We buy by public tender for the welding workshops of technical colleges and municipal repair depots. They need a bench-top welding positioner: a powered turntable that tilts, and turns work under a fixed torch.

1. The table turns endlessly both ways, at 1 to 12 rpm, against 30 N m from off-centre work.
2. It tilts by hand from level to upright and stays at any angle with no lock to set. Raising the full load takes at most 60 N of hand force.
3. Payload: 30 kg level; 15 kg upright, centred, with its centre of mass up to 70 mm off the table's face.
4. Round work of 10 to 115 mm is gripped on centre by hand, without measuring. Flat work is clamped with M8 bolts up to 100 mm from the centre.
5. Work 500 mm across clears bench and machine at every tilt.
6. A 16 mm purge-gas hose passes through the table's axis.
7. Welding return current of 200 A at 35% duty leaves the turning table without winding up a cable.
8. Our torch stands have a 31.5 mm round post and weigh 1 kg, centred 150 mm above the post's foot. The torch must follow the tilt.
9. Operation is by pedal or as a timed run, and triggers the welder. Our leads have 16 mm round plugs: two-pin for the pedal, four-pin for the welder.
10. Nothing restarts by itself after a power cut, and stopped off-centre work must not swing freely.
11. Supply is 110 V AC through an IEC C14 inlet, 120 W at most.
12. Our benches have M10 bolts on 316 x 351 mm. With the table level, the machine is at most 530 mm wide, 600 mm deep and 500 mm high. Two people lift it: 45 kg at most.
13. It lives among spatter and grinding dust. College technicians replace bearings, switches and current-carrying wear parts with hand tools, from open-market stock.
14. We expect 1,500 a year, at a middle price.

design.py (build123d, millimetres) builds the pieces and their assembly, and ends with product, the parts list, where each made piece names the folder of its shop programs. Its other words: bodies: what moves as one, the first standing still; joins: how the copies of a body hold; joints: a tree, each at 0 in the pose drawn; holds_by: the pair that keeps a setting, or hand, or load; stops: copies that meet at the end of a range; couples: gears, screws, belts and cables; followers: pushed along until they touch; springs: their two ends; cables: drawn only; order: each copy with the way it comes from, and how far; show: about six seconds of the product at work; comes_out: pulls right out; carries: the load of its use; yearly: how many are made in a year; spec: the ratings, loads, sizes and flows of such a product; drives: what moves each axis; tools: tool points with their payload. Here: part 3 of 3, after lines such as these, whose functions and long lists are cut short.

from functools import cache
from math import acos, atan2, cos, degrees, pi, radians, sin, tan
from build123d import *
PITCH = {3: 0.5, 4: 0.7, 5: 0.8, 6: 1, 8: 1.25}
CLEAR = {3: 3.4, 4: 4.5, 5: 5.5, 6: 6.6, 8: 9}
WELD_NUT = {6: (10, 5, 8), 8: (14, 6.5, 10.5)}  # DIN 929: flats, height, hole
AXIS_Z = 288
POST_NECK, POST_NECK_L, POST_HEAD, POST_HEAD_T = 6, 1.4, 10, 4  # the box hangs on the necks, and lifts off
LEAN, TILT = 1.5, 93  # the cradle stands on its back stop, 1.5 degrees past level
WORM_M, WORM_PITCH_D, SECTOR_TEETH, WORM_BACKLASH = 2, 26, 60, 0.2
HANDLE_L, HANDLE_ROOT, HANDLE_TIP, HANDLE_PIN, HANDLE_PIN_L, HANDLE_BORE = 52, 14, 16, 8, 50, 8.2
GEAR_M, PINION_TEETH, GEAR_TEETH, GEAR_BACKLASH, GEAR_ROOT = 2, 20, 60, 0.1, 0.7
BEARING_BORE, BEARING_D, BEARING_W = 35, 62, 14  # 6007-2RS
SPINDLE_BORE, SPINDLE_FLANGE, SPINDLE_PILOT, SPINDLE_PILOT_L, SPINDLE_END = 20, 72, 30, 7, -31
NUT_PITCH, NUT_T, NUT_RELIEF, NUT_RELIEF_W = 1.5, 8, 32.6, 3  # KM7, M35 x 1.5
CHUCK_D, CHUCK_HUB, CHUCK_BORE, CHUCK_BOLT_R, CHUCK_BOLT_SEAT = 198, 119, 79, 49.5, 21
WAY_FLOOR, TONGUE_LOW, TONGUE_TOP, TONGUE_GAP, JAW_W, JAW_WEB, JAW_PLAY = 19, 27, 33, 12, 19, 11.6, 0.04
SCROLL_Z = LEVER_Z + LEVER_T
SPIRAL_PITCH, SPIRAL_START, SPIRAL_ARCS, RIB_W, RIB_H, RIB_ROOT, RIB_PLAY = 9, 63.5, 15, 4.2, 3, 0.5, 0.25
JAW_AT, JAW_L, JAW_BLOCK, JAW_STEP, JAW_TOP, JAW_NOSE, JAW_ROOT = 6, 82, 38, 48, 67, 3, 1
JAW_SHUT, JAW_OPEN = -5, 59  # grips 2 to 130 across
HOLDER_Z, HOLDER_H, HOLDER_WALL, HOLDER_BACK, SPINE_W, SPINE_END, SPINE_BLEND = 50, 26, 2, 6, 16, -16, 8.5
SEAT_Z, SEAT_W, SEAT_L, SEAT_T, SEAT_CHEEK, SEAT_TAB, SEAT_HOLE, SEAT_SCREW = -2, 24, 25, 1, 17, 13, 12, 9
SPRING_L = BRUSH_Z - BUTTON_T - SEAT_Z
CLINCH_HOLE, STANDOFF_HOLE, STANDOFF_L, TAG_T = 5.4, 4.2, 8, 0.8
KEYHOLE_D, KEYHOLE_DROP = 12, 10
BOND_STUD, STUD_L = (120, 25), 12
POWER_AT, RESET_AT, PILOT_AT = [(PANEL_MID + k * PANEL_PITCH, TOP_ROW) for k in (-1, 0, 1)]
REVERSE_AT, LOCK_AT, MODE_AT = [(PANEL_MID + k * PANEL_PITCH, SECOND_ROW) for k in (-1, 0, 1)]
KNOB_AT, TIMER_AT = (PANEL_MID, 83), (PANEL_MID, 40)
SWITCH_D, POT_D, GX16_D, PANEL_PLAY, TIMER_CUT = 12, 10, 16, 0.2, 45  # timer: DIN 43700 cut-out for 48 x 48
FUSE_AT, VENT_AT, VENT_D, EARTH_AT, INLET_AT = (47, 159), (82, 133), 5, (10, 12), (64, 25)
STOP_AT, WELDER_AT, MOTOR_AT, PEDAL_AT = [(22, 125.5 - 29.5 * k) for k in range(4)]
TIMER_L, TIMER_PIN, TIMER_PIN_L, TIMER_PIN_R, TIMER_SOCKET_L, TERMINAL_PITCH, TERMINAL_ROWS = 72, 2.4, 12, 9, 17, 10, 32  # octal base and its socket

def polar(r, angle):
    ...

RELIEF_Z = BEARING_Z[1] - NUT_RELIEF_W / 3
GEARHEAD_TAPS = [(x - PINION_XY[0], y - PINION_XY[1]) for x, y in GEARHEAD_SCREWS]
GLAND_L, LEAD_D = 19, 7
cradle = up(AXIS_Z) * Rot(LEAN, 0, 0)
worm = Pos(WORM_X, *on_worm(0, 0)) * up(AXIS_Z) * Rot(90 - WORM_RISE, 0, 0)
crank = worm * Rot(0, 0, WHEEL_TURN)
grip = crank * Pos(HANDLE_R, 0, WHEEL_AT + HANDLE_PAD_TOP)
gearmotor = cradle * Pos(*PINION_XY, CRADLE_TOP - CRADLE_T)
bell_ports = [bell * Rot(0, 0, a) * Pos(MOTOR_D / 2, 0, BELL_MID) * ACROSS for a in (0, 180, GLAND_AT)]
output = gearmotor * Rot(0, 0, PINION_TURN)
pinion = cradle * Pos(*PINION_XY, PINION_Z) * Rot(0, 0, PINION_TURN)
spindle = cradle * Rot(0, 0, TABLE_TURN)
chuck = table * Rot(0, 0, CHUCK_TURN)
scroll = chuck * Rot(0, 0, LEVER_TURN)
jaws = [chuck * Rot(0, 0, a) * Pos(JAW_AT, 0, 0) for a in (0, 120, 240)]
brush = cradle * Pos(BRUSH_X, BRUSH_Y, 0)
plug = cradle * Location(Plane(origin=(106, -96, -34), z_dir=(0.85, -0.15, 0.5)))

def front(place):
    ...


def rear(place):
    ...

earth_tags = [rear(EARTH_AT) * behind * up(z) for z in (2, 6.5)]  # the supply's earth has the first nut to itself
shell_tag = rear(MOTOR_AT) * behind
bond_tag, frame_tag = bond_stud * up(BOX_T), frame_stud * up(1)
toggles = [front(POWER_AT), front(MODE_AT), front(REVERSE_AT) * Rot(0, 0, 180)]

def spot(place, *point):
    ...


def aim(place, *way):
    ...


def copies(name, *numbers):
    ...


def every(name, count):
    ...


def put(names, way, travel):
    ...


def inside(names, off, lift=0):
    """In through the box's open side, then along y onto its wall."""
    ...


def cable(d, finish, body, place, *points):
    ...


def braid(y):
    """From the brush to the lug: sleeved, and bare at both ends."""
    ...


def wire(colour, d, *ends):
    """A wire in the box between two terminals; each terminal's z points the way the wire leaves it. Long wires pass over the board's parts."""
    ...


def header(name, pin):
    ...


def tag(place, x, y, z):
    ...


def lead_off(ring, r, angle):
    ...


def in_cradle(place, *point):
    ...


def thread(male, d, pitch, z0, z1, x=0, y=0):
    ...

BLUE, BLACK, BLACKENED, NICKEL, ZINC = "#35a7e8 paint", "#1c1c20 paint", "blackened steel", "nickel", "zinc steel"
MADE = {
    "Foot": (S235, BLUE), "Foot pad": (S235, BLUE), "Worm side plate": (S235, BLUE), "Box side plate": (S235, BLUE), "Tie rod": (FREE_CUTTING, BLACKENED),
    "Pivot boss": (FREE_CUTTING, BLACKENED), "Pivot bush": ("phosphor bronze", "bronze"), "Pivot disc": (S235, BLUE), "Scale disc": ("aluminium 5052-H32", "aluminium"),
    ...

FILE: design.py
STANDARD = {
    BLACKENED: {"Tie screw": "ISO4762 M8x25", "Boss screw": "ISO4762 M6x10", "Block screw": "ISO4762 M8x20", "Wheel screw": "ISO4762 M6x16", "Trunnion screw": "ISO10642 M6x12",
                "Sector screw": "ISO4762 M8x30", "Pivot screw": "ISO4762 M8x20", "Gearhead screw": "ISO4762 M6x16", "Pinion screw": "ISO4026 M5x6", "Housing screw": "ISO4762 M6x20",
                "Guard screw": "ISO4762 M6x16", "Table screw": "ISO10642 M8x20", "Ring screw": "ISO10642 M3x10", "Chuck screw": "ISO4762 M8x30", "Lever screw": "ISO10642 M4x12",
                "Insulator screw": "ISO4762 M6x20", "Holder screw": "ISO4762 M4x12", "Clamp screw": "ISO4762 M8x12", "Arm screw": "ISO4762 M8x20", "Post screw": "ISO4762 M6x16"},
    ZINC: {**{f"{use} washer": "ISO7089 M8" for use in ("Tie", "Block", "Pivot", "Arm")}, **{f"{use} washer": "ISO7089 M6" for use in ("Gearhead", "Guard", "Insulator", "Post")},
           "Holder washer": "ISO7089 M4", "Seat screw": "ISO7045 M4x6", "Cover screw": "ISO7045 M4x8", "Board screw": "ISO7045 M3x6", "Inlet screw": "ISO7045 M3x10",
           "Earth screw": "ISO7045 M4x16", "Inlet nut": "ISO4032 M3", "Earth nut": "ISO4032 M4", "Clinch nut": "CLINCH M4", "Earth boss": "CLINCH M4", "Standoff": "STANDOFF M3x8",
           "Bond stud": "STUD M4x12"},
}
GEARMOTOR = "DC gear motor 110 V 80 W, 1800 rpm geared 50:1"
BEARING, BRUSH = "ball bearing 6007-2RS 35 x 62 x 14", "copper-graphite earth brush 25 x 32 x 60, stepped, 200 A, with two braids and ring lug"
THRUST = "needle thrust bearing AXK 2035 with two washers AS 2035, 20 x 35 x 4"
TIMER, KNOB = "thumbwheel timer relay DH48S 12 V DC 1.5 W", "fluted knob for 6 mm knurled shaft"
PILOT, RESET, LOCK = "pilot lamp 110 V 0.5 W 12 mm", "momentary push button 250 V 3 A 12 mm", "latching push button 250 V 3 A 12 mm"
BUSHING = lambda d, pitch, z0, z1: {"threads": [thread(True, d, pitch, z0, z1)]}
NUT_THREAD = lambda d, pitch, high: {"threads": [thread(False, d, pitch, 0, high)]}
UNITS = {  # name: what is bought, finish, material, grams, more
    "Gearhead": (GEARMOTOR, "#1d3358 paint", "aluminium", 950, {"threads": [thread(False, 6, 1, 0, -16, *p) for p in GEARHEAD_TAPS]}),
    "Gearhead shaft": (GEARMOTOR, "steel", "steel", 95), "Motor": (GEARMOTOR, "#1d3358 paint", "steel", 2100), "End bell": (GEARMOTOR, "#d8d8d0 paint", "aluminium", 200),
    "Motor brush cap": (GEARMOTOR, "black plastic", "bakelite", 4), "Motor bolt": (GEARMOTOR, "brass", "brass", 1.4), "Motor gland": (GEARMOTOR, NICKEL, "brass", 18),
    "Motor plug": ("GX16 plug 2 pin 250 V 7 A", NICKEL, "zinc", 16), "Plug insert": ("GX16 plug 2 pin 250 V 7 A", "black plastic", "bakelite", 3),
    "Inner ring": (BEARING, "steel", "steel", 45), "Outer ring": (BEARING, "steel", "steel", 110),
    "Locknut": ("prevailing-torque bearing locknut KM7 M35 x 1.5", "steel", "steel", 60, {"threads": [thread(False, BEARING_BORE, NUT_PITCH, 0, -NUT_T)]}),
    "Wave washer": ("bearing preload wave washer 54 x 61 x 0.8, free height 3.3, 300 N at 2", "steel", "spring steel", 4, {"flexible": True}),
    "Thrust washer": (THRUST, "steel", "steel", 5), "Thrust cage": (THRUST, "steel", "steel", 10), "Block dowel": ("hollow dowel 10 m6 x 8.4 x 8", "steel", "steel", 1.4),
    "Gear key": ("parallel key DIN 6885 A 10 x 8 x 25", "steel", "steel", 14), "Pinion key": ("parallel key DIN 6885 A 5 x 5 x 16", "steel", "steel", 3),
    "Wheel key": ("parallel key DIN 6885 A 5 x 5 x 16", "steel", "steel", 3),
    "Handle pin": ("shoulder screw ISO 7379 8 x 50 M6", ZINC, "steel", 27, {"threads": [thread(True, 6, 1, 0, -11)]}),
    "Oiler": ("press-in ball oiler 8 mm", "brass", "brass", 3), "Brush": (BRUSH, "#55504e plastic", "graphite", 210), "Earth lug": (BRUSH, "tin", "copper", 14),
    "Power switch": ("toggle switch DPST 250 V 15 A 12 mm", NICKEL, "steel", 25, BUSHING(SWITCH_D, 0.75, 0, 8)),
    "Mode switch": ("toggle switch DPDT 250 V 15 A 12 mm", NICKEL, "steel", 25, BUSHING(SWITCH_D, 0.75, 0, 8)),
    "Reversing switch": ("toggle switch DPDT centre off 250 V 15 A 12 mm", NICKEL, "steel", 25, BUSHING(SWITCH_D, 0.75, 0, 8)),
    "Switch washer": ("panel washer 12 x 18", NICKEL, "steel", 1), "Switch nut": ("panel nut M12 x 0.75", NICKEL, "brass", 1, NUT_THREAD(SWITCH_D, 0.75, 2.5)),
    "Panel nut": ("panel nut M12 x 0.75", NICKEL, "brass", 1, NUT_THREAD(SWITCH_D, 0.75, 2.5)), "Pot nut": ("panel nut M10 x 0.75", NICKEL, "brass", 1, NUT_THREAD(POT_D, 0.75, 2.5)),
    "Socket nut": ("panel nut M16 x 1", NICKEL, "brass", 3, NUT_THREAD(GX16_D, 1, 3)),
    "Pilot lamp": (PILOT, "black plastic", "PC", 4, BUSHING(SWITCH_D, 0.75, 0, -18)), "Pilot lens": (PILOT, "#c81420 plastic", "PC", 1),
    "Reset switch": (RESET, "black plastic", "PA6", 5, BUSHING(SWITCH_D, 0.75, 0, -18)), "Reset button": (RESET, "#119a48 plastic", "ABS", 1),
    "Lock switch": (LOCK, "black plastic", "PA6", 5, BUSHING(SWITCH_D, 0.75, 0, -18)), "Lock button": (LOCK, "#e8281e plastic", "ABS", 1),
    "Fuse holder": ("panel fuse holder with fuse 5 x 20 T3.15 A 250 V", "black plastic", "bakelite", 9, BUSHING(SWITCH_D, 0.75, 0, -12)),
    "Speed pot": ("potentiometer WTH118 4k7 2 W", NICKEL, "steel", 25, BUSHING(POT_D, 0.75, 0, 5)),
    "Knob": (KNOB, "black plastic", "bakelite", 9), "Knob cap": (KNOB, "aluminium", "aluminium", 1),
    "Timer": (TIMER, "#b9b7b0 plastic", "ABS", 150), "Timer display": (TIMER, "#6e1418 plastic", "PC", 1), "Timer cover": ("clear dust cover Y92A-48 for 48 x 48 timer", "clear", "PC", 11), "Timer clip": ("panel clip Y92F-30 for 48 x 48 timer", "black plastic", "PA6", 6),
    "Timer socket": ("octal socket P3G-08 with screw terminals 250 V 6 A", "black plastic", "PBT-GF30", 40),
    "Welder socket": ("GX16 panel socket 4 pin 250 V 5 A", NICKEL, "zinc", 9, BUSHING(GX16_D, 1, 0, -9)),
    "Motor socket": ("GX16 panel socket 2 pin 250 V 7 A", NICKEL, "zinc", 9, BUSHING(GX16_D, 1, 0, -9)),
    "Pedal socket": ("GX16 panel socket 2 pin 250 V 7 A", NICKEL, "zinc", 9, BUSHING(GX16_D, 1, 0, -9)),
    "Stop socket": ("GX16 panel socket 3 pin 250 V 5 A", NICKEL, "zinc", 9, BUSHING(GX16_D, 1, 0, -9)),
    "Mains inlet": ("mains inlet IEC 60320 C14 250 V 10 A", "black plastic", "PA6", 12), "Earth tag": ("ring terminal M4", "tin", "copper", 0.4),
    "Frame stud": ("weld stud ISO 13918 PT M4 x 12", "copper", "mild steel S235", 1.3, BUSHING(4, PITCH[4], 1, STUD_L)),
    "Shell tag": ("earthing ring for 16 mm socket", "tin", "brass", 1.2),
    **{f"{use} nut": (f"weld nut DIN 929 M{d}", BLACK, "mild steel S235", grams, NUT_THREAD(d, PITCH[d], WELD_NUT[d][1])) for use, d, grams in (("Deck", 6, 2.5), ("Insulator", 6, 2.5), ("Arm", 8, 6))},
    "Earth washer": ("serrated lock washer DIN 6798 A M4", ZINC, "steel", 0.15),
}
pieces = {name: {"folder": name.lower().replace(" ", "_"), "material": material, "finish": finish} for name, (material, finish) in MADE.items()}
pieces |= {name: {"bought": size, "finish": finish} for finish, group in STANDARD.items() for name, size in group.items()}
pieces |= {name: {"bought": bought, "finish": finish, "material": material, "grams": grams, **(more[0] if more else {})} for name, (bought, finish, material, grams, *more) in UNITS.items()}
for name in ("Welder socket", "Motor socket", "Pedal socket", "Stop socket"):
    pieces[name]["inside"] = "black plastic"
pieces["Chuck body"]["inside"] = "cast iron"  # every machined face is bare, the rim and the ways too
pieces["Spindle"]["threads"] = [thread(True, BEARING_BORE, NUT_PITCH, SPINDLE_END, RELIEF_Z)]

X, Y, Z = [1, 0, 0], [0, 1, 0], [0, 0, 1]
NX, NY, NZ = [-1, 0, 0], [0, -1, 0], [0, 0, -1]
ABOVE, BELOW, BEHIND, AHEAD = aim(cradle, *Z), aim(cradle, *NZ), aim(cradle, *NY), aim(cradle, *Y)
ALONG, AGAINST = aim(worm, *Z), aim(worm, *NZ)
JAWS = ["First jaw-1", "Second jaw-1", "Third jaw-1"]
MOTOR_PARTS = ["Gearhead-1", "Motor-1", "End bell-1", *every("Motor brush cap", 2), *every("Motor bolt", 2), "Motor gland-1"]
TOGGLES = ["Power switch-1", "Mode switch-1", "Reversing switch-1"]
SOCKETS = ["Welder socket-1", "Motor socket-1", "Pedal socket-1", "Stop socket-1"]
WELD_NUTS = [*every("Deck nut", 5), *every("Insulator nut", 2), *every("Arm nut", 4)]
WORM_RATIO = SECTOR_TEETH
SCROLL_RANGE = [-360 * JAW_OPEN / SPIRAL_PITCH, -360 * JAW_SHUT / SPIRAL_PITCH]

power, mode, reverse = ([[tag(place, x, y, -26) for y in (-10, 0, 10)] for x in (-4, 4)] for place in toggles)
pilot, reset, lock = ([tag(front(at), x, 0, -23) for x in (-3, 3)] for at in (PILOT_AT, RESET_AT, LOCK_AT))
fuse, pot = [tag(rear(FUSE_AT), x, 0, -35) for x in (-3, 3)], [tag(front(KNOB_AT), x, 0, -20) for x in (-7, 0, 7)]
timer = {pin: tag(front(TIMER_AT), (k - 1.5) * TERMINAL_PITCH, side * TERMINAL_ROWS / 2, 3 - TIMER_L - TIMER_SOCKET_L)
         for side, row in ((1, (3, 4, 5, 6)), (-1, (2, 1, 8, 7))) for k, pin in enumerate(row)}
live, neutral, earth = (tag(rear(INLET_AT), x, y, -22) for x, y in ((7, 2), (-7, 2), (0, -2)))
motor, pedal, welder = ([tag(rear(at), *polar(3.2, a + turn), -14) for a in (0, 180)] for at, turn in ((MOTOR_AT, 0), (PEDAL_AT, 0), (WELDER_AT, 45)))
stop = [tag(rear(STOP_AT), *polar(3.2, a), -14) for a in (0, 120)]
MAINS_WIRE, SIGNAL_WIRE = 2.2, 1.5  # 0.75 and 0.25 mm2
HARNESS = {
    ("brown", MAINS_WIRE): [(live, fuse[0]), (fuse[1], power[0][1]), (power[0][2], header("mains", 1)), (power[0][2], pilot[0])],
    ("blue", MAINS_WIRE): [(neutral, power[1][1]), (power[1][2], header("mains", 2)), (power[1][2], pilot[1])],
    ("green", MAINS_WIRE): [(earth, lead_off(earth_tags[0], 4.2, -45)), (lead_off(earth_tags[1], 4.2, -100), lead_off(shell_tag, 10.8, 90))],
    ("red", MAINS_WIRE): [(header("motor", 1), motor[0])],
    ("black", MAINS_WIRE): [(header("motor", 2), motor[1])],
    ("yellow", SIGNAL_WIRE): [  # 12 V: through the reversing switch in either throw to the mode switch, and on to the pedal or the green button
        (header("stop", 1), stop[0]), (stop[1], header("stop", 2)), (header("run", 1), reverse[1][1]), (reverse[1][0], reverse[1][2]), (reverse[1][2], mode[0][1]), (mode[0][0], pedal[0]), (pedal[1], header("run", 4)),
        (mode[0][2], reset[0]), (reset[0], header("run", 2)), (reset[1], header("run", 3))],
    ("orange", SIGNAL_WIRE): [(header("timer", 1), timer[7]), (timer[7], timer[8]), (header("timer", 2), timer[2]), (timer[5], header("timer", 3))],
    ("white", SIGNAL_WIRE): [*[(header("pot", k + 1), end) for k, end in enumerate(pot)], *[(header("way", k + 1), end) for k, end in enumerate(reverse[0])]],
    ("grey", SIGNAL_WIRE): [(header(name, k + 1), end) for name, ends in (("lock", lock), ("welder", welder)) for k, end in enumerate(ends)],
}


def side_frame(n, plate, boss, out, *welded):
    return {"group": plate.lower(), "steps": [
        {"put": [f"Foot-{n}"]}, put(copies("Foot pad", 2 * n - 1, 2 * n), NZ, 20), put(f"{plate}-1", Z, 40), *[put(name, out, 20) for name in welded],
        put(boss, out, 30), put(copies("Boss screw", *range(4 * n - 3, 4 * n + 1)), [-v for v in out], 25), put(f"Pivot bush-{n}", out, 25)]}


product = {
    "name": "Rotary welding positioner, 30 kg, with 200 mm lever chuck",
    "yearly": 1500,
    "pieces": pieces,
    "bodies": {
        "frame": ["Foot-1"],
        "cradle": ["Cradle channel-1", "Cradle pan-1", "Sector end-1", "Cradle end-1", "Long trunnion-1", "Short trunnion-1", *every("Trunnion screw", 6), *WELD_NUTS,
                   "Sector-1", *every("Sector screw", 3), "Scale disc-1", "Pivot disc-1", *every("Pivot washer", 2), *every("Pivot screw", 2),
                   *MOTOR_PARTS, "Motor plug-1", "Plug insert-1", *every("Gearhead washer", 4), *every("Gearhead screw", 4),
                   "Bearing housing-1", "Bearing cap-1", *every("Housing screw", 4), *every("Outer ring", 2), "Outer spacer-1", "Wave washer-1",
                   "Guard-1", "Guard lid-1", *every("Guard tab", 2), "Guard washer-1", "Guard screw-1",
                   "Insulator-1", *every("Insulator washer", 2), *every("Insulator screw", 2), "Brush holder-1", *every("Holder washer", 2), *every("Holder screw", 2),
                   "Spring seat-1", "Seat screw-1", "Brush spring-1",
                   "Arm plate-1", "Arm-1", "Torch socket-1", *every("Clamp screw", 2), *every("Arm washer", 4), *every("Arm screw", 4)],
        "worm": ["Worm shaft-1", *every("Thrust cage", 2), "Wheel key-1", "Handwheel-1", "Wheel washer-1", "Wheel screw-1", "Handle pin-1"],
        "handle": ["Handle-1"],
        "pinion": ["Gearhead shaft-1", "Pinion key-1", "Pinion-1", "Pinion screw-1"],
        "table": ["Spindle-1", *every("Inner ring", 2), "Inner spacer-1", "Locknut-1", "Gear key-1", "Gear-1", "Table-1", *every("Table screw", 4),
                  "Chuck body-1", "Oiler-1", "Retaining ring-1", *every("Ring screw", 3), *every("Chuck screw", 3)],
        "scroll": ["Scroll-1", "Lever-1", *every("Lever screw", 6)],
        **{f"jaw {k + 1}": [name] for k, name in enumerate(JAWS)},
        "brush": ["Brush-1", "Spring button-1", "Earth lug-1"],
    },
    "joins": [  # the nuts and the stud are resistance-welded, all else is MIG
        *[[f"Foot pad-{n}", f"Foot-{(n + 1) // 2}", "weld"] for n in range(1, 5)], ["Worm side plate-1", "Foot-1", "weld"], ["Box side plate-1", "Foot-2", "weld"],
        *[[name, "Cradle channel-1", "weld"] for name in (*WELD_NUTS, "Cradle pan-1", "Sector end-1", "Cradle end-1")], *[[name, "Guard-1", "weld"] for name in (*every("Guard tab", 2), "Guard lid-1")],
        ["Arm-1", "Arm plate-1", "weld"], ["Torch socket-1", "Arm-1", "weld"], ["Frame stud-1", "Box side plate-1", "weld"],
        *[[f"Block dowel-{n}", f"Worm block-{(n + 1) // 2}", "press"] for n in range(1, 5)], *[["Chassis-1", name, "rests"] for name in every("Box post", 3)],
        ["Pivot bush-1", "Pivot boss-1", "press"], ["Pivot bush-2", "Stop boss-1", "press"], *[[f"Worm bush-{n}", f"Worm block-{n}", "press"] for n in (1, 2)],
        *[[name, "Spindle-1", "press"] for name in every("Inner ring", 2)], ["Oiler-1", "Chuck body-1", "press"],
        *[[name, "Chassis-1", "press"] for name in every("Clinch nut", 6) + every("Standoff", 6) + ["Earth boss-1", "Bond stud-1"]], ["Knob-1", "Speed pot-1", "press"],
        ["Spring button-1", "Brush-1", "press"], ["Timer cover-1", "Timer-1", "press"], ["Timer socket-1", "Timer-1", "press"],
        ["Timer clip-1", "Timer-1", "clamp"],  # it ratchets along the case, and two screws of its own press on the panel
    ],
    "joints": [
        {"name": "tilt", "type": "hinge", "on": "frame", "moves": "cradle", "at": [0, 0, AXIS_Z], "axis": NX, "range": [0, TILT], "holds_by": ["Sector-1", "Worm shaft-1"]},
        {"name": "handwheel", "type": "hinge", "on": "frame", "moves": "worm", "at": spot(worm, 0, 0, 0), "axis": AGAINST, "range": [0, TILT * WORM_RATIO]},
        {"name": "handle", "type": "hinge", "on": "worm", "moves": "handle", "at": spot(grip, 0, 0, HANDLE_L / 2), "axis": ALONG},
        {"name": "table", "type": "hinge", "on": "cradle", "moves": "table", "at": [0, 0, AXIS_Z], "axis": ABOVE},
        {"name": "pinion", "type": "hinge", "on": "cradle", "moves": "pinion", "at": spot(gearmotor, 0, 0, 0), "axis": ABOVE},
        # The scroll has no stop: it is tight when the jaws grip, and turned on past its range it lets them out.
        {"name": "scroll", "type": "hinge", "on": "table", "moves": "scroll", "at": spot(scroll, 0, 0, SCROLL_Z), "axis": ABOVE, "range": SCROLL_RANGE},
        *[{"name": f"jaw {k + 1}", "type": "slide", "on": "table", "moves": f"jaw {k + 1}", "at": spot(place, JAW_L / 2, 0, TONGUE_LOW), "axis": aim(place, *X),
           "range": [JAW_SHUT, JAW_OPEN], "comes_out": True, "holds_by": [JAWS[k], "Scroll-1"]} for k, place in enumerate(jaws)],
        # The brush also rises 6 past 0 as it wears; its range is that of a new one
        {"name": "brush", "type": "slide", "on": "cradle", "moves": "brush", "at": spot(brush, 0, 0, HOLDER_Z), "axis": ABOVE, "range": [-5, 0]},
    ],
    "stops": [{"joint": "tilt", "at": end, "between": ["Short trunnion-1", "Stop boss-1"]} for end in (0, TILT)],
    "couples": [
        {"follows": "tilt", "drive": "handwheel", "ratio": 1 / WORM_RATIO, "between": ["Sector-1", "Worm shaft-1"]},
        {"follows": "pinion", "drive": "table", "ratio": -GEAR_TEETH / PINION_TEETH, "between": ["Pinion-1", "Gear-1"]},
        *[{"follows": f"jaw {k + 1}", "drive": "scroll", "ratio": -SPIRAL_PITCH / 360, "between": [name, "Scroll-1"]} for k, name in enumerate(JAWS)],
    ],
    "followers": [{"joint": "brush", "between": ["Brush-1", "Table-1"], "toward": 1}],
    "springs": [{"copy": "Brush spring-1", "from": ["cradle", spot(brush, 0, 0, SEAT_Z)], "to": ["brush", spot(brush, 0, 0, SEAT_Z + SPRING_L)]}],
    # 0.42 N m at the motor for 0.97 A, times 50 at 66%, times 3 at 95%. The board's limit of 0.95 A leaves 38.7 N m, and puts 13.6 N m on the gearhead, which bears 16.
    # At rest the motor is shorted through a resistor, which slows off-centre work to a creep; there is no holding brake.
    "drives": [{"joint": "table", "by": ["Gearhead-1", "Gearhead shaft-1"], "rated": 39, "peak": 39, "speed": 72, "brake": False}],
    "tools": [{"on": "Chuck body-1", "at": spot(chuck, 0, 0, JAW_TOP), "payload_kg": 30}],
    "carries": [{"on": JAWS, "newtons": 300}],
    # 110 V AC, 1.0 A: inlet, fuse, power switch; feeds the pilot lamp and the board.
    # Earth: the inlet's goes to its own stud, clinched into the bare sheet, and from there to the motor socket's shell and the lead's screen.
    #   A slack lead between two studs of its own, on bare metal with serrated washers, earths the frame, also when the box stands on the bench.
    # 155 V DC, 0.95 A at most: the board's bridge. A half bridge drives and brakes the motor, through the forward or the reverse relay, the motor socket and the lead.
    #   It holds the armature at the pot's 7 to 92 V plus 96% of its resistive drop (0.12 rpm lost at the rated torque), with a ramp of 0.3 s; a resistor takes what falling work feeds back.
    # 12 V DC, 0.05 A, on that link: a module of its own; feeds the regulator and the gate driver.
    # 12 V DC, 0.3 A, isolated: a second module; feeds, all through the emergency stop on its three-pin socket, the speed pot's clock, the pedal's interlock, and through the reversing switch and the mode switch the timer and all other relays.
    # Foot: the table runs while the pedal is down, if it has been up since the 12 V came: the interlock picks up 0.1 s late, through a break contact of the pedal's relay, and holds itself. Auto: the green button starts one timed run, which a relay holds until the timer's contact 8-5 opens.
    # Stop: the emergency stop, the reversing switch's centre, the mode switch, the power switch or a mains failure drop that relay, and only the green button starts it again.
    # The motor's relays close 0.3 s after a start, so a reversal is braked first; the welder's closes and opens with them if the lock button is in. There is no encoder or fan.
    "cables": [
        *[wire(colour, d, *ends) for (colour, d), wires in HARNESS.items() for ends in wires],
        cable(LEAD_D, "black rubber", "cradle", cradle, in_cradle(bell_ports[2], 0, 0, 2), in_cradle(bell_ports[2], 0, 0, GLAND_L + 4), (138, 22, -116), (138, -20, -78), (138, -38, -15),
              (139, -30, 24), (139, 0, 38), (139, 33, 20), (137, 42, -45), (112, 46, -102), (66, 42, -138), (32, 10, -130), (34, -36, -104), (66, -74, -66),
              in_cradle(plug, 0, 0, -14), in_cradle(plug, 0, 0, 7)),
        *braid(-7), *braid(7),
        cable(3, "green plastic", "frame", Pos(), spot(frame_tag, -4.2, 0, TAG_T / 2), spot(frame_tag, -16, 0, 4), spot(frame_tag, -45, -12, 6), spot(frame_tag, -30, -40, 6),
              spot(frame_tag, 22, -42, 6), spot(frame_tag, 20, -84, 8), spot(bond_tag, 50, 12, 14), spot(bond_tag, 16, 0, 5), spot(bond_tag, 4.2, 0, TAG_T / 2)),
    ],
    "order": [  # screws in the cradle, spindle, chuck and handwheel go in with medium threadlocker; pivots, gears and scroll are greased
        side_frame(1, "Worm side plate", "Pivot boss-1", NX), side_frame(2, "Box side plate", "Stop boss-1", X, "Frame stud-1"),
        {"group": "spindle", "steps": [
            {"put": ["Spindle-1"]}, put("Gear key-1", aim(spindle, *X), 20), put("Gear-1", BELOW, 120), put("Bearing cap-1", BELOW, 100), put("Wave washer-1", BELOW, 95),
            put(["Inner ring-1", "Outer ring-1"], BELOW, 95), put("Inner spacer-1", BELOW, 80), put("Outer spacer-1", BELOW, 80), put(["Inner ring-2", "Outer ring-2"], BELOW, 40),
            put("Bearing housing-1", BELOW, 95), put("Locknut-1", BELOW, 25)]},
        {"group": "guard", "steps": [{"put": ["Guard-1"]}, put(every("Guard tab", 2), BELOW, 15), put("Guard lid-1", ABOVE, 15)]},
        {"group": "brush gear", "steps": [
            {"put": ["Brush holder-1"]}, put("Spring seat-1", BEHIND, 30), put("Seat screw-1", BEHIND, 35), put("Insulator-1", AHEAD, 20),
            put(every("Holder washer", 2), AHEAD, 10), put(every("Holder screw", 2), AHEAD, 25)]},
        {"group": "arm", "steps": [{"put": ["Arm plate-1"]}, put("Arm-1", BEHIND, 30), put("Torch socket-1", ABOVE, 30), put(every("Clamp screw", 2), BEHIND, 25)]},
        {"group": "cradle", "steps": [
            {"put": ["Cradle channel-1"]}, put(every("Deck nut", 5), BELOW, 15), put(every("Insulator nut", 2) + every("Arm nut", 4), AHEAD, 10),
            put("Sector end-1", NX, 30), put("Cradle end-1", X, 30), put("Cradle pan-1", BELOW, 40),
            put("Long trunnion-1", NX, 25), put(copies("Trunnion screw", 1, 2, 3), NX, 70), put("Short trunnion-1", X, 25), put(copies("Trunnion screw", 4, 5, 6), X, 45),
            put("Sector-1", NX, 70), put(every("Sector screw", 3), NX, 50),
            put([*MOTOR_PARTS, "Gearhead shaft-1"], BELOW, 130), put(copies("Gearhead washer", 2, 3, 4), ABOVE, 15), put(copies("Gearhead screw", 2, 3, 4), ABOVE, 30),
            put("Pinion key-1", aim(output, *X), 15), put("Pinion-1", ABOVE, 45), put("Pinion screw-1", aim(pinion, *NX), 20),
            put("@spindle", ABOVE, 120), put(every("Housing screw", 4), ABOVE, 70), put("@guard", ABOVE, 70),
            put(["Gearhead washer-1", "Guard washer-1"], ABOVE, 15), put(["Gearhead screw-1", "Guard screw-1"], ABOVE, 60)]},
        {"group": "worm", "steps": [
            {"put": ["Worm shaft-1"]}, put(["Thrust cage-1", "Thrust washer-1"], AGAINST, 35), put(["Thrust cage-2", "Thrust washer-2"], ALONG, 115),
            {"group": "front block", "steps": [{"put": ["Worm block-1"]}, put("Worm bush-1", AGAINST, 30)]},
            {"group": "rear block", "steps": [{"put": ["Worm block-2"]}, put("Worm bush-2", ALONG, 30)]},
            put("@front block", AGAINST, 35), put("@rear block", ALONG, 115)]},
        {"group": "chuck", "steps": [
            {"put": ["Chuck body-1"]}, put("Oiler-1", ABOVE, 20),
            *[put(name, aim(place, *X), 105) for name, place in zip(JAWS, jaws)],
            {"group": "scroll", "steps": [{"put": ["Scroll-1"]}, put("Lever-1", BELOW, 20), put(every("Lever screw", 6), BELOW, 25)]},
            put("@scroll", BELOW, 35), put("Retaining ring-1", BELOW, 20), put(every("Ring screw", 3), BELOW, 25)]},
        {"group": "box", "steps": [
            {"put": ["Chassis-1"]}, put(copies("Clinch nut", 1, 2, 3, 4), NX, 10), put(copies("Clinch nut", 5, 6), NZ, 10), put(every("Standoff", 6), NX, 20), put("Earth boss-1", Y, 15),
            put("Bond stud-1", X, 20), *[put(f"Earth {name}-3", NX, 20) for name in ("tag", "washer", "nut")],
            *[inside(name, -45) for name in reversed(TOGGLES)], put(every("Switch washer", 3), Y, 30), put(every("Switch nut", 3), Y, 30),
            put(["Pilot lamp-1", "Pilot lens-1"], Y, 35), put(["Reset switch-1", "Reset button-1"], Y, 35), put(["Lock switch-1", "Lock button-1"], Y, 35), *[inside(name, -35) for name in copies("Panel nut", 1, 2, 3)],
            inside("Speed pot-1", -40), put("Pot nut-1", Y, 25), put(["Knob-1", "Knob cap-1"], Y, 25),
            put(["Timer-1", "Timer display-1"], Y, 95), inside("Timer clip-1", -88, 22), inside("Timer socket-1", -20, 22), put("Timer cover-1", Y, 20),
            put("Fuse holder-1", NY, 45), inside("Panel nut-4", 40), put(SOCKETS, NY, 25), inside("Shell tag-1", 35), inside(every("Socket nut", 4), 35),
            put("Mains inlet-1", NY, 30), put(every("Inlet screw", 2), NY, 20), inside(every("Inlet nut", 2), 25),
            put("Earth screw-1", NY, 20), *[inside(f"Earth {name}-{n}", 25, 14) for n in (1, 2) for name in ("tag", "washer", "nut")],
            put("Speed board-1", X, 110), put(every("Board screw", 6), X, 20), put("Cover-1", X, 120), put(copies("Cover screw", 1, 2, 3, 4), X, 20), put(copies("Cover screw", 5, 6), Z, 20)]},
        {"put": ["@worm side plate"]}, put("@cradle", X, 60), put(every("Tie rod", 2), X, 20), put(copies("Tie washer", 1, 2), NX, 25), put(copies("Tie screw", 1, 2), NX, 40),
        put("@box side plate", X, 60), put(copies("Tie washer", 3, 4), X, 25), put(copies("Tie screw", 3, 4), X, 40),
        put("Scale disc-1", NX, 20), put("Pivot washer-1", NX, 15), put("Pivot screw-1", NX, 30), put("Pivot disc-1", X, 20), put("Pivot washer-2", X, 15), put("Pivot screw-2", X, 30),
        put("@worm", aim(worm, *NY), 60), put(every("Block dowel", 4), NX, 25), put(every("Block washer", 4), NX, 25), put(every("Block screw", 4), NX, 35),
        put("Wheel key-1", aim(crank, *X), 15), put("Handwheel-1", ALONG, 45), put("Wheel washer-1", ALONG, 15), put("Wheel screw-1", ALONG, 30),
        put("Handle-1", ALONG, 20), put("Handle pin-1", ALONG, 75),
        put("@brush gear", BEHIND, 30), put(every("Insulator washer", 2), BEHIND, 45), put(every("Insulator screw", 2), BEHIND, 50),
        put("Brush spring-1", ABOVE, 100), put("Spring button-1", ABOVE, 80), put(["Brush-1", "Earth lug-1"], ABOVE, 65),
        put("Table-1", ABOVE, 30), put(every("Table screw", 4), ABOVE, 30), put("@chuck", ABOVE, 30), put(every("Chuck screw", 3), ABOVE, 60),
        put("@arm", BEHIND, 30), put(every("Arm washer", 4), BEHIND, 20), put(every("Arm screw", 4), BEHIND, 30),
        put(every("Box post", 3), X, 25), put(every("Post washer", 3), NX, 5), put(every("Post screw", 3), NX, 25),
        *[put(f"Earth {name}-4", X, 20) for name in ("tag", "washer", "nut")], {"put": ["@box"], "path": [[0, 0, KEYHOLE_DROP + (CLEAR[6] - POST_NECK) / 2], [30, 0, 0]]},
        put(["Motor plug-1", "Plug insert-1"], aim(plug, *Z), 40),  # soldered to the lead
    ],
    "show": [
        {"move": {"scroll": -1000}, "seconds": 1.2}, {"move": {"handwheel": 45 * WORM_RATIO}, "seconds": 1.2}, {"move": {"table": 360}, "seconds": 2, "steady": True},
        {"move": {"handwheel": (90 + LEAN) * WORM_RATIO}, "seconds": 1.2}, {"move": {"table": 720}, "seconds": 2, "steady": True},
    ],
    "spec": {"grams": 38500, "size": [480, None, 441], "volts": 110, "watts": 120, "mates": [["Table-1", f"PCD {2 * CHUCK_BOLT_R:g}"]],
             "work": [{"drive": "handwheel", "by": "hand", "out": "tilt", "travel": 90, "newtons": 49000}],  # 15 kg on its way upright, 30 N m off-centre
             "loads": [{"joint": "tilt", "newton_metres": 49}]},
}
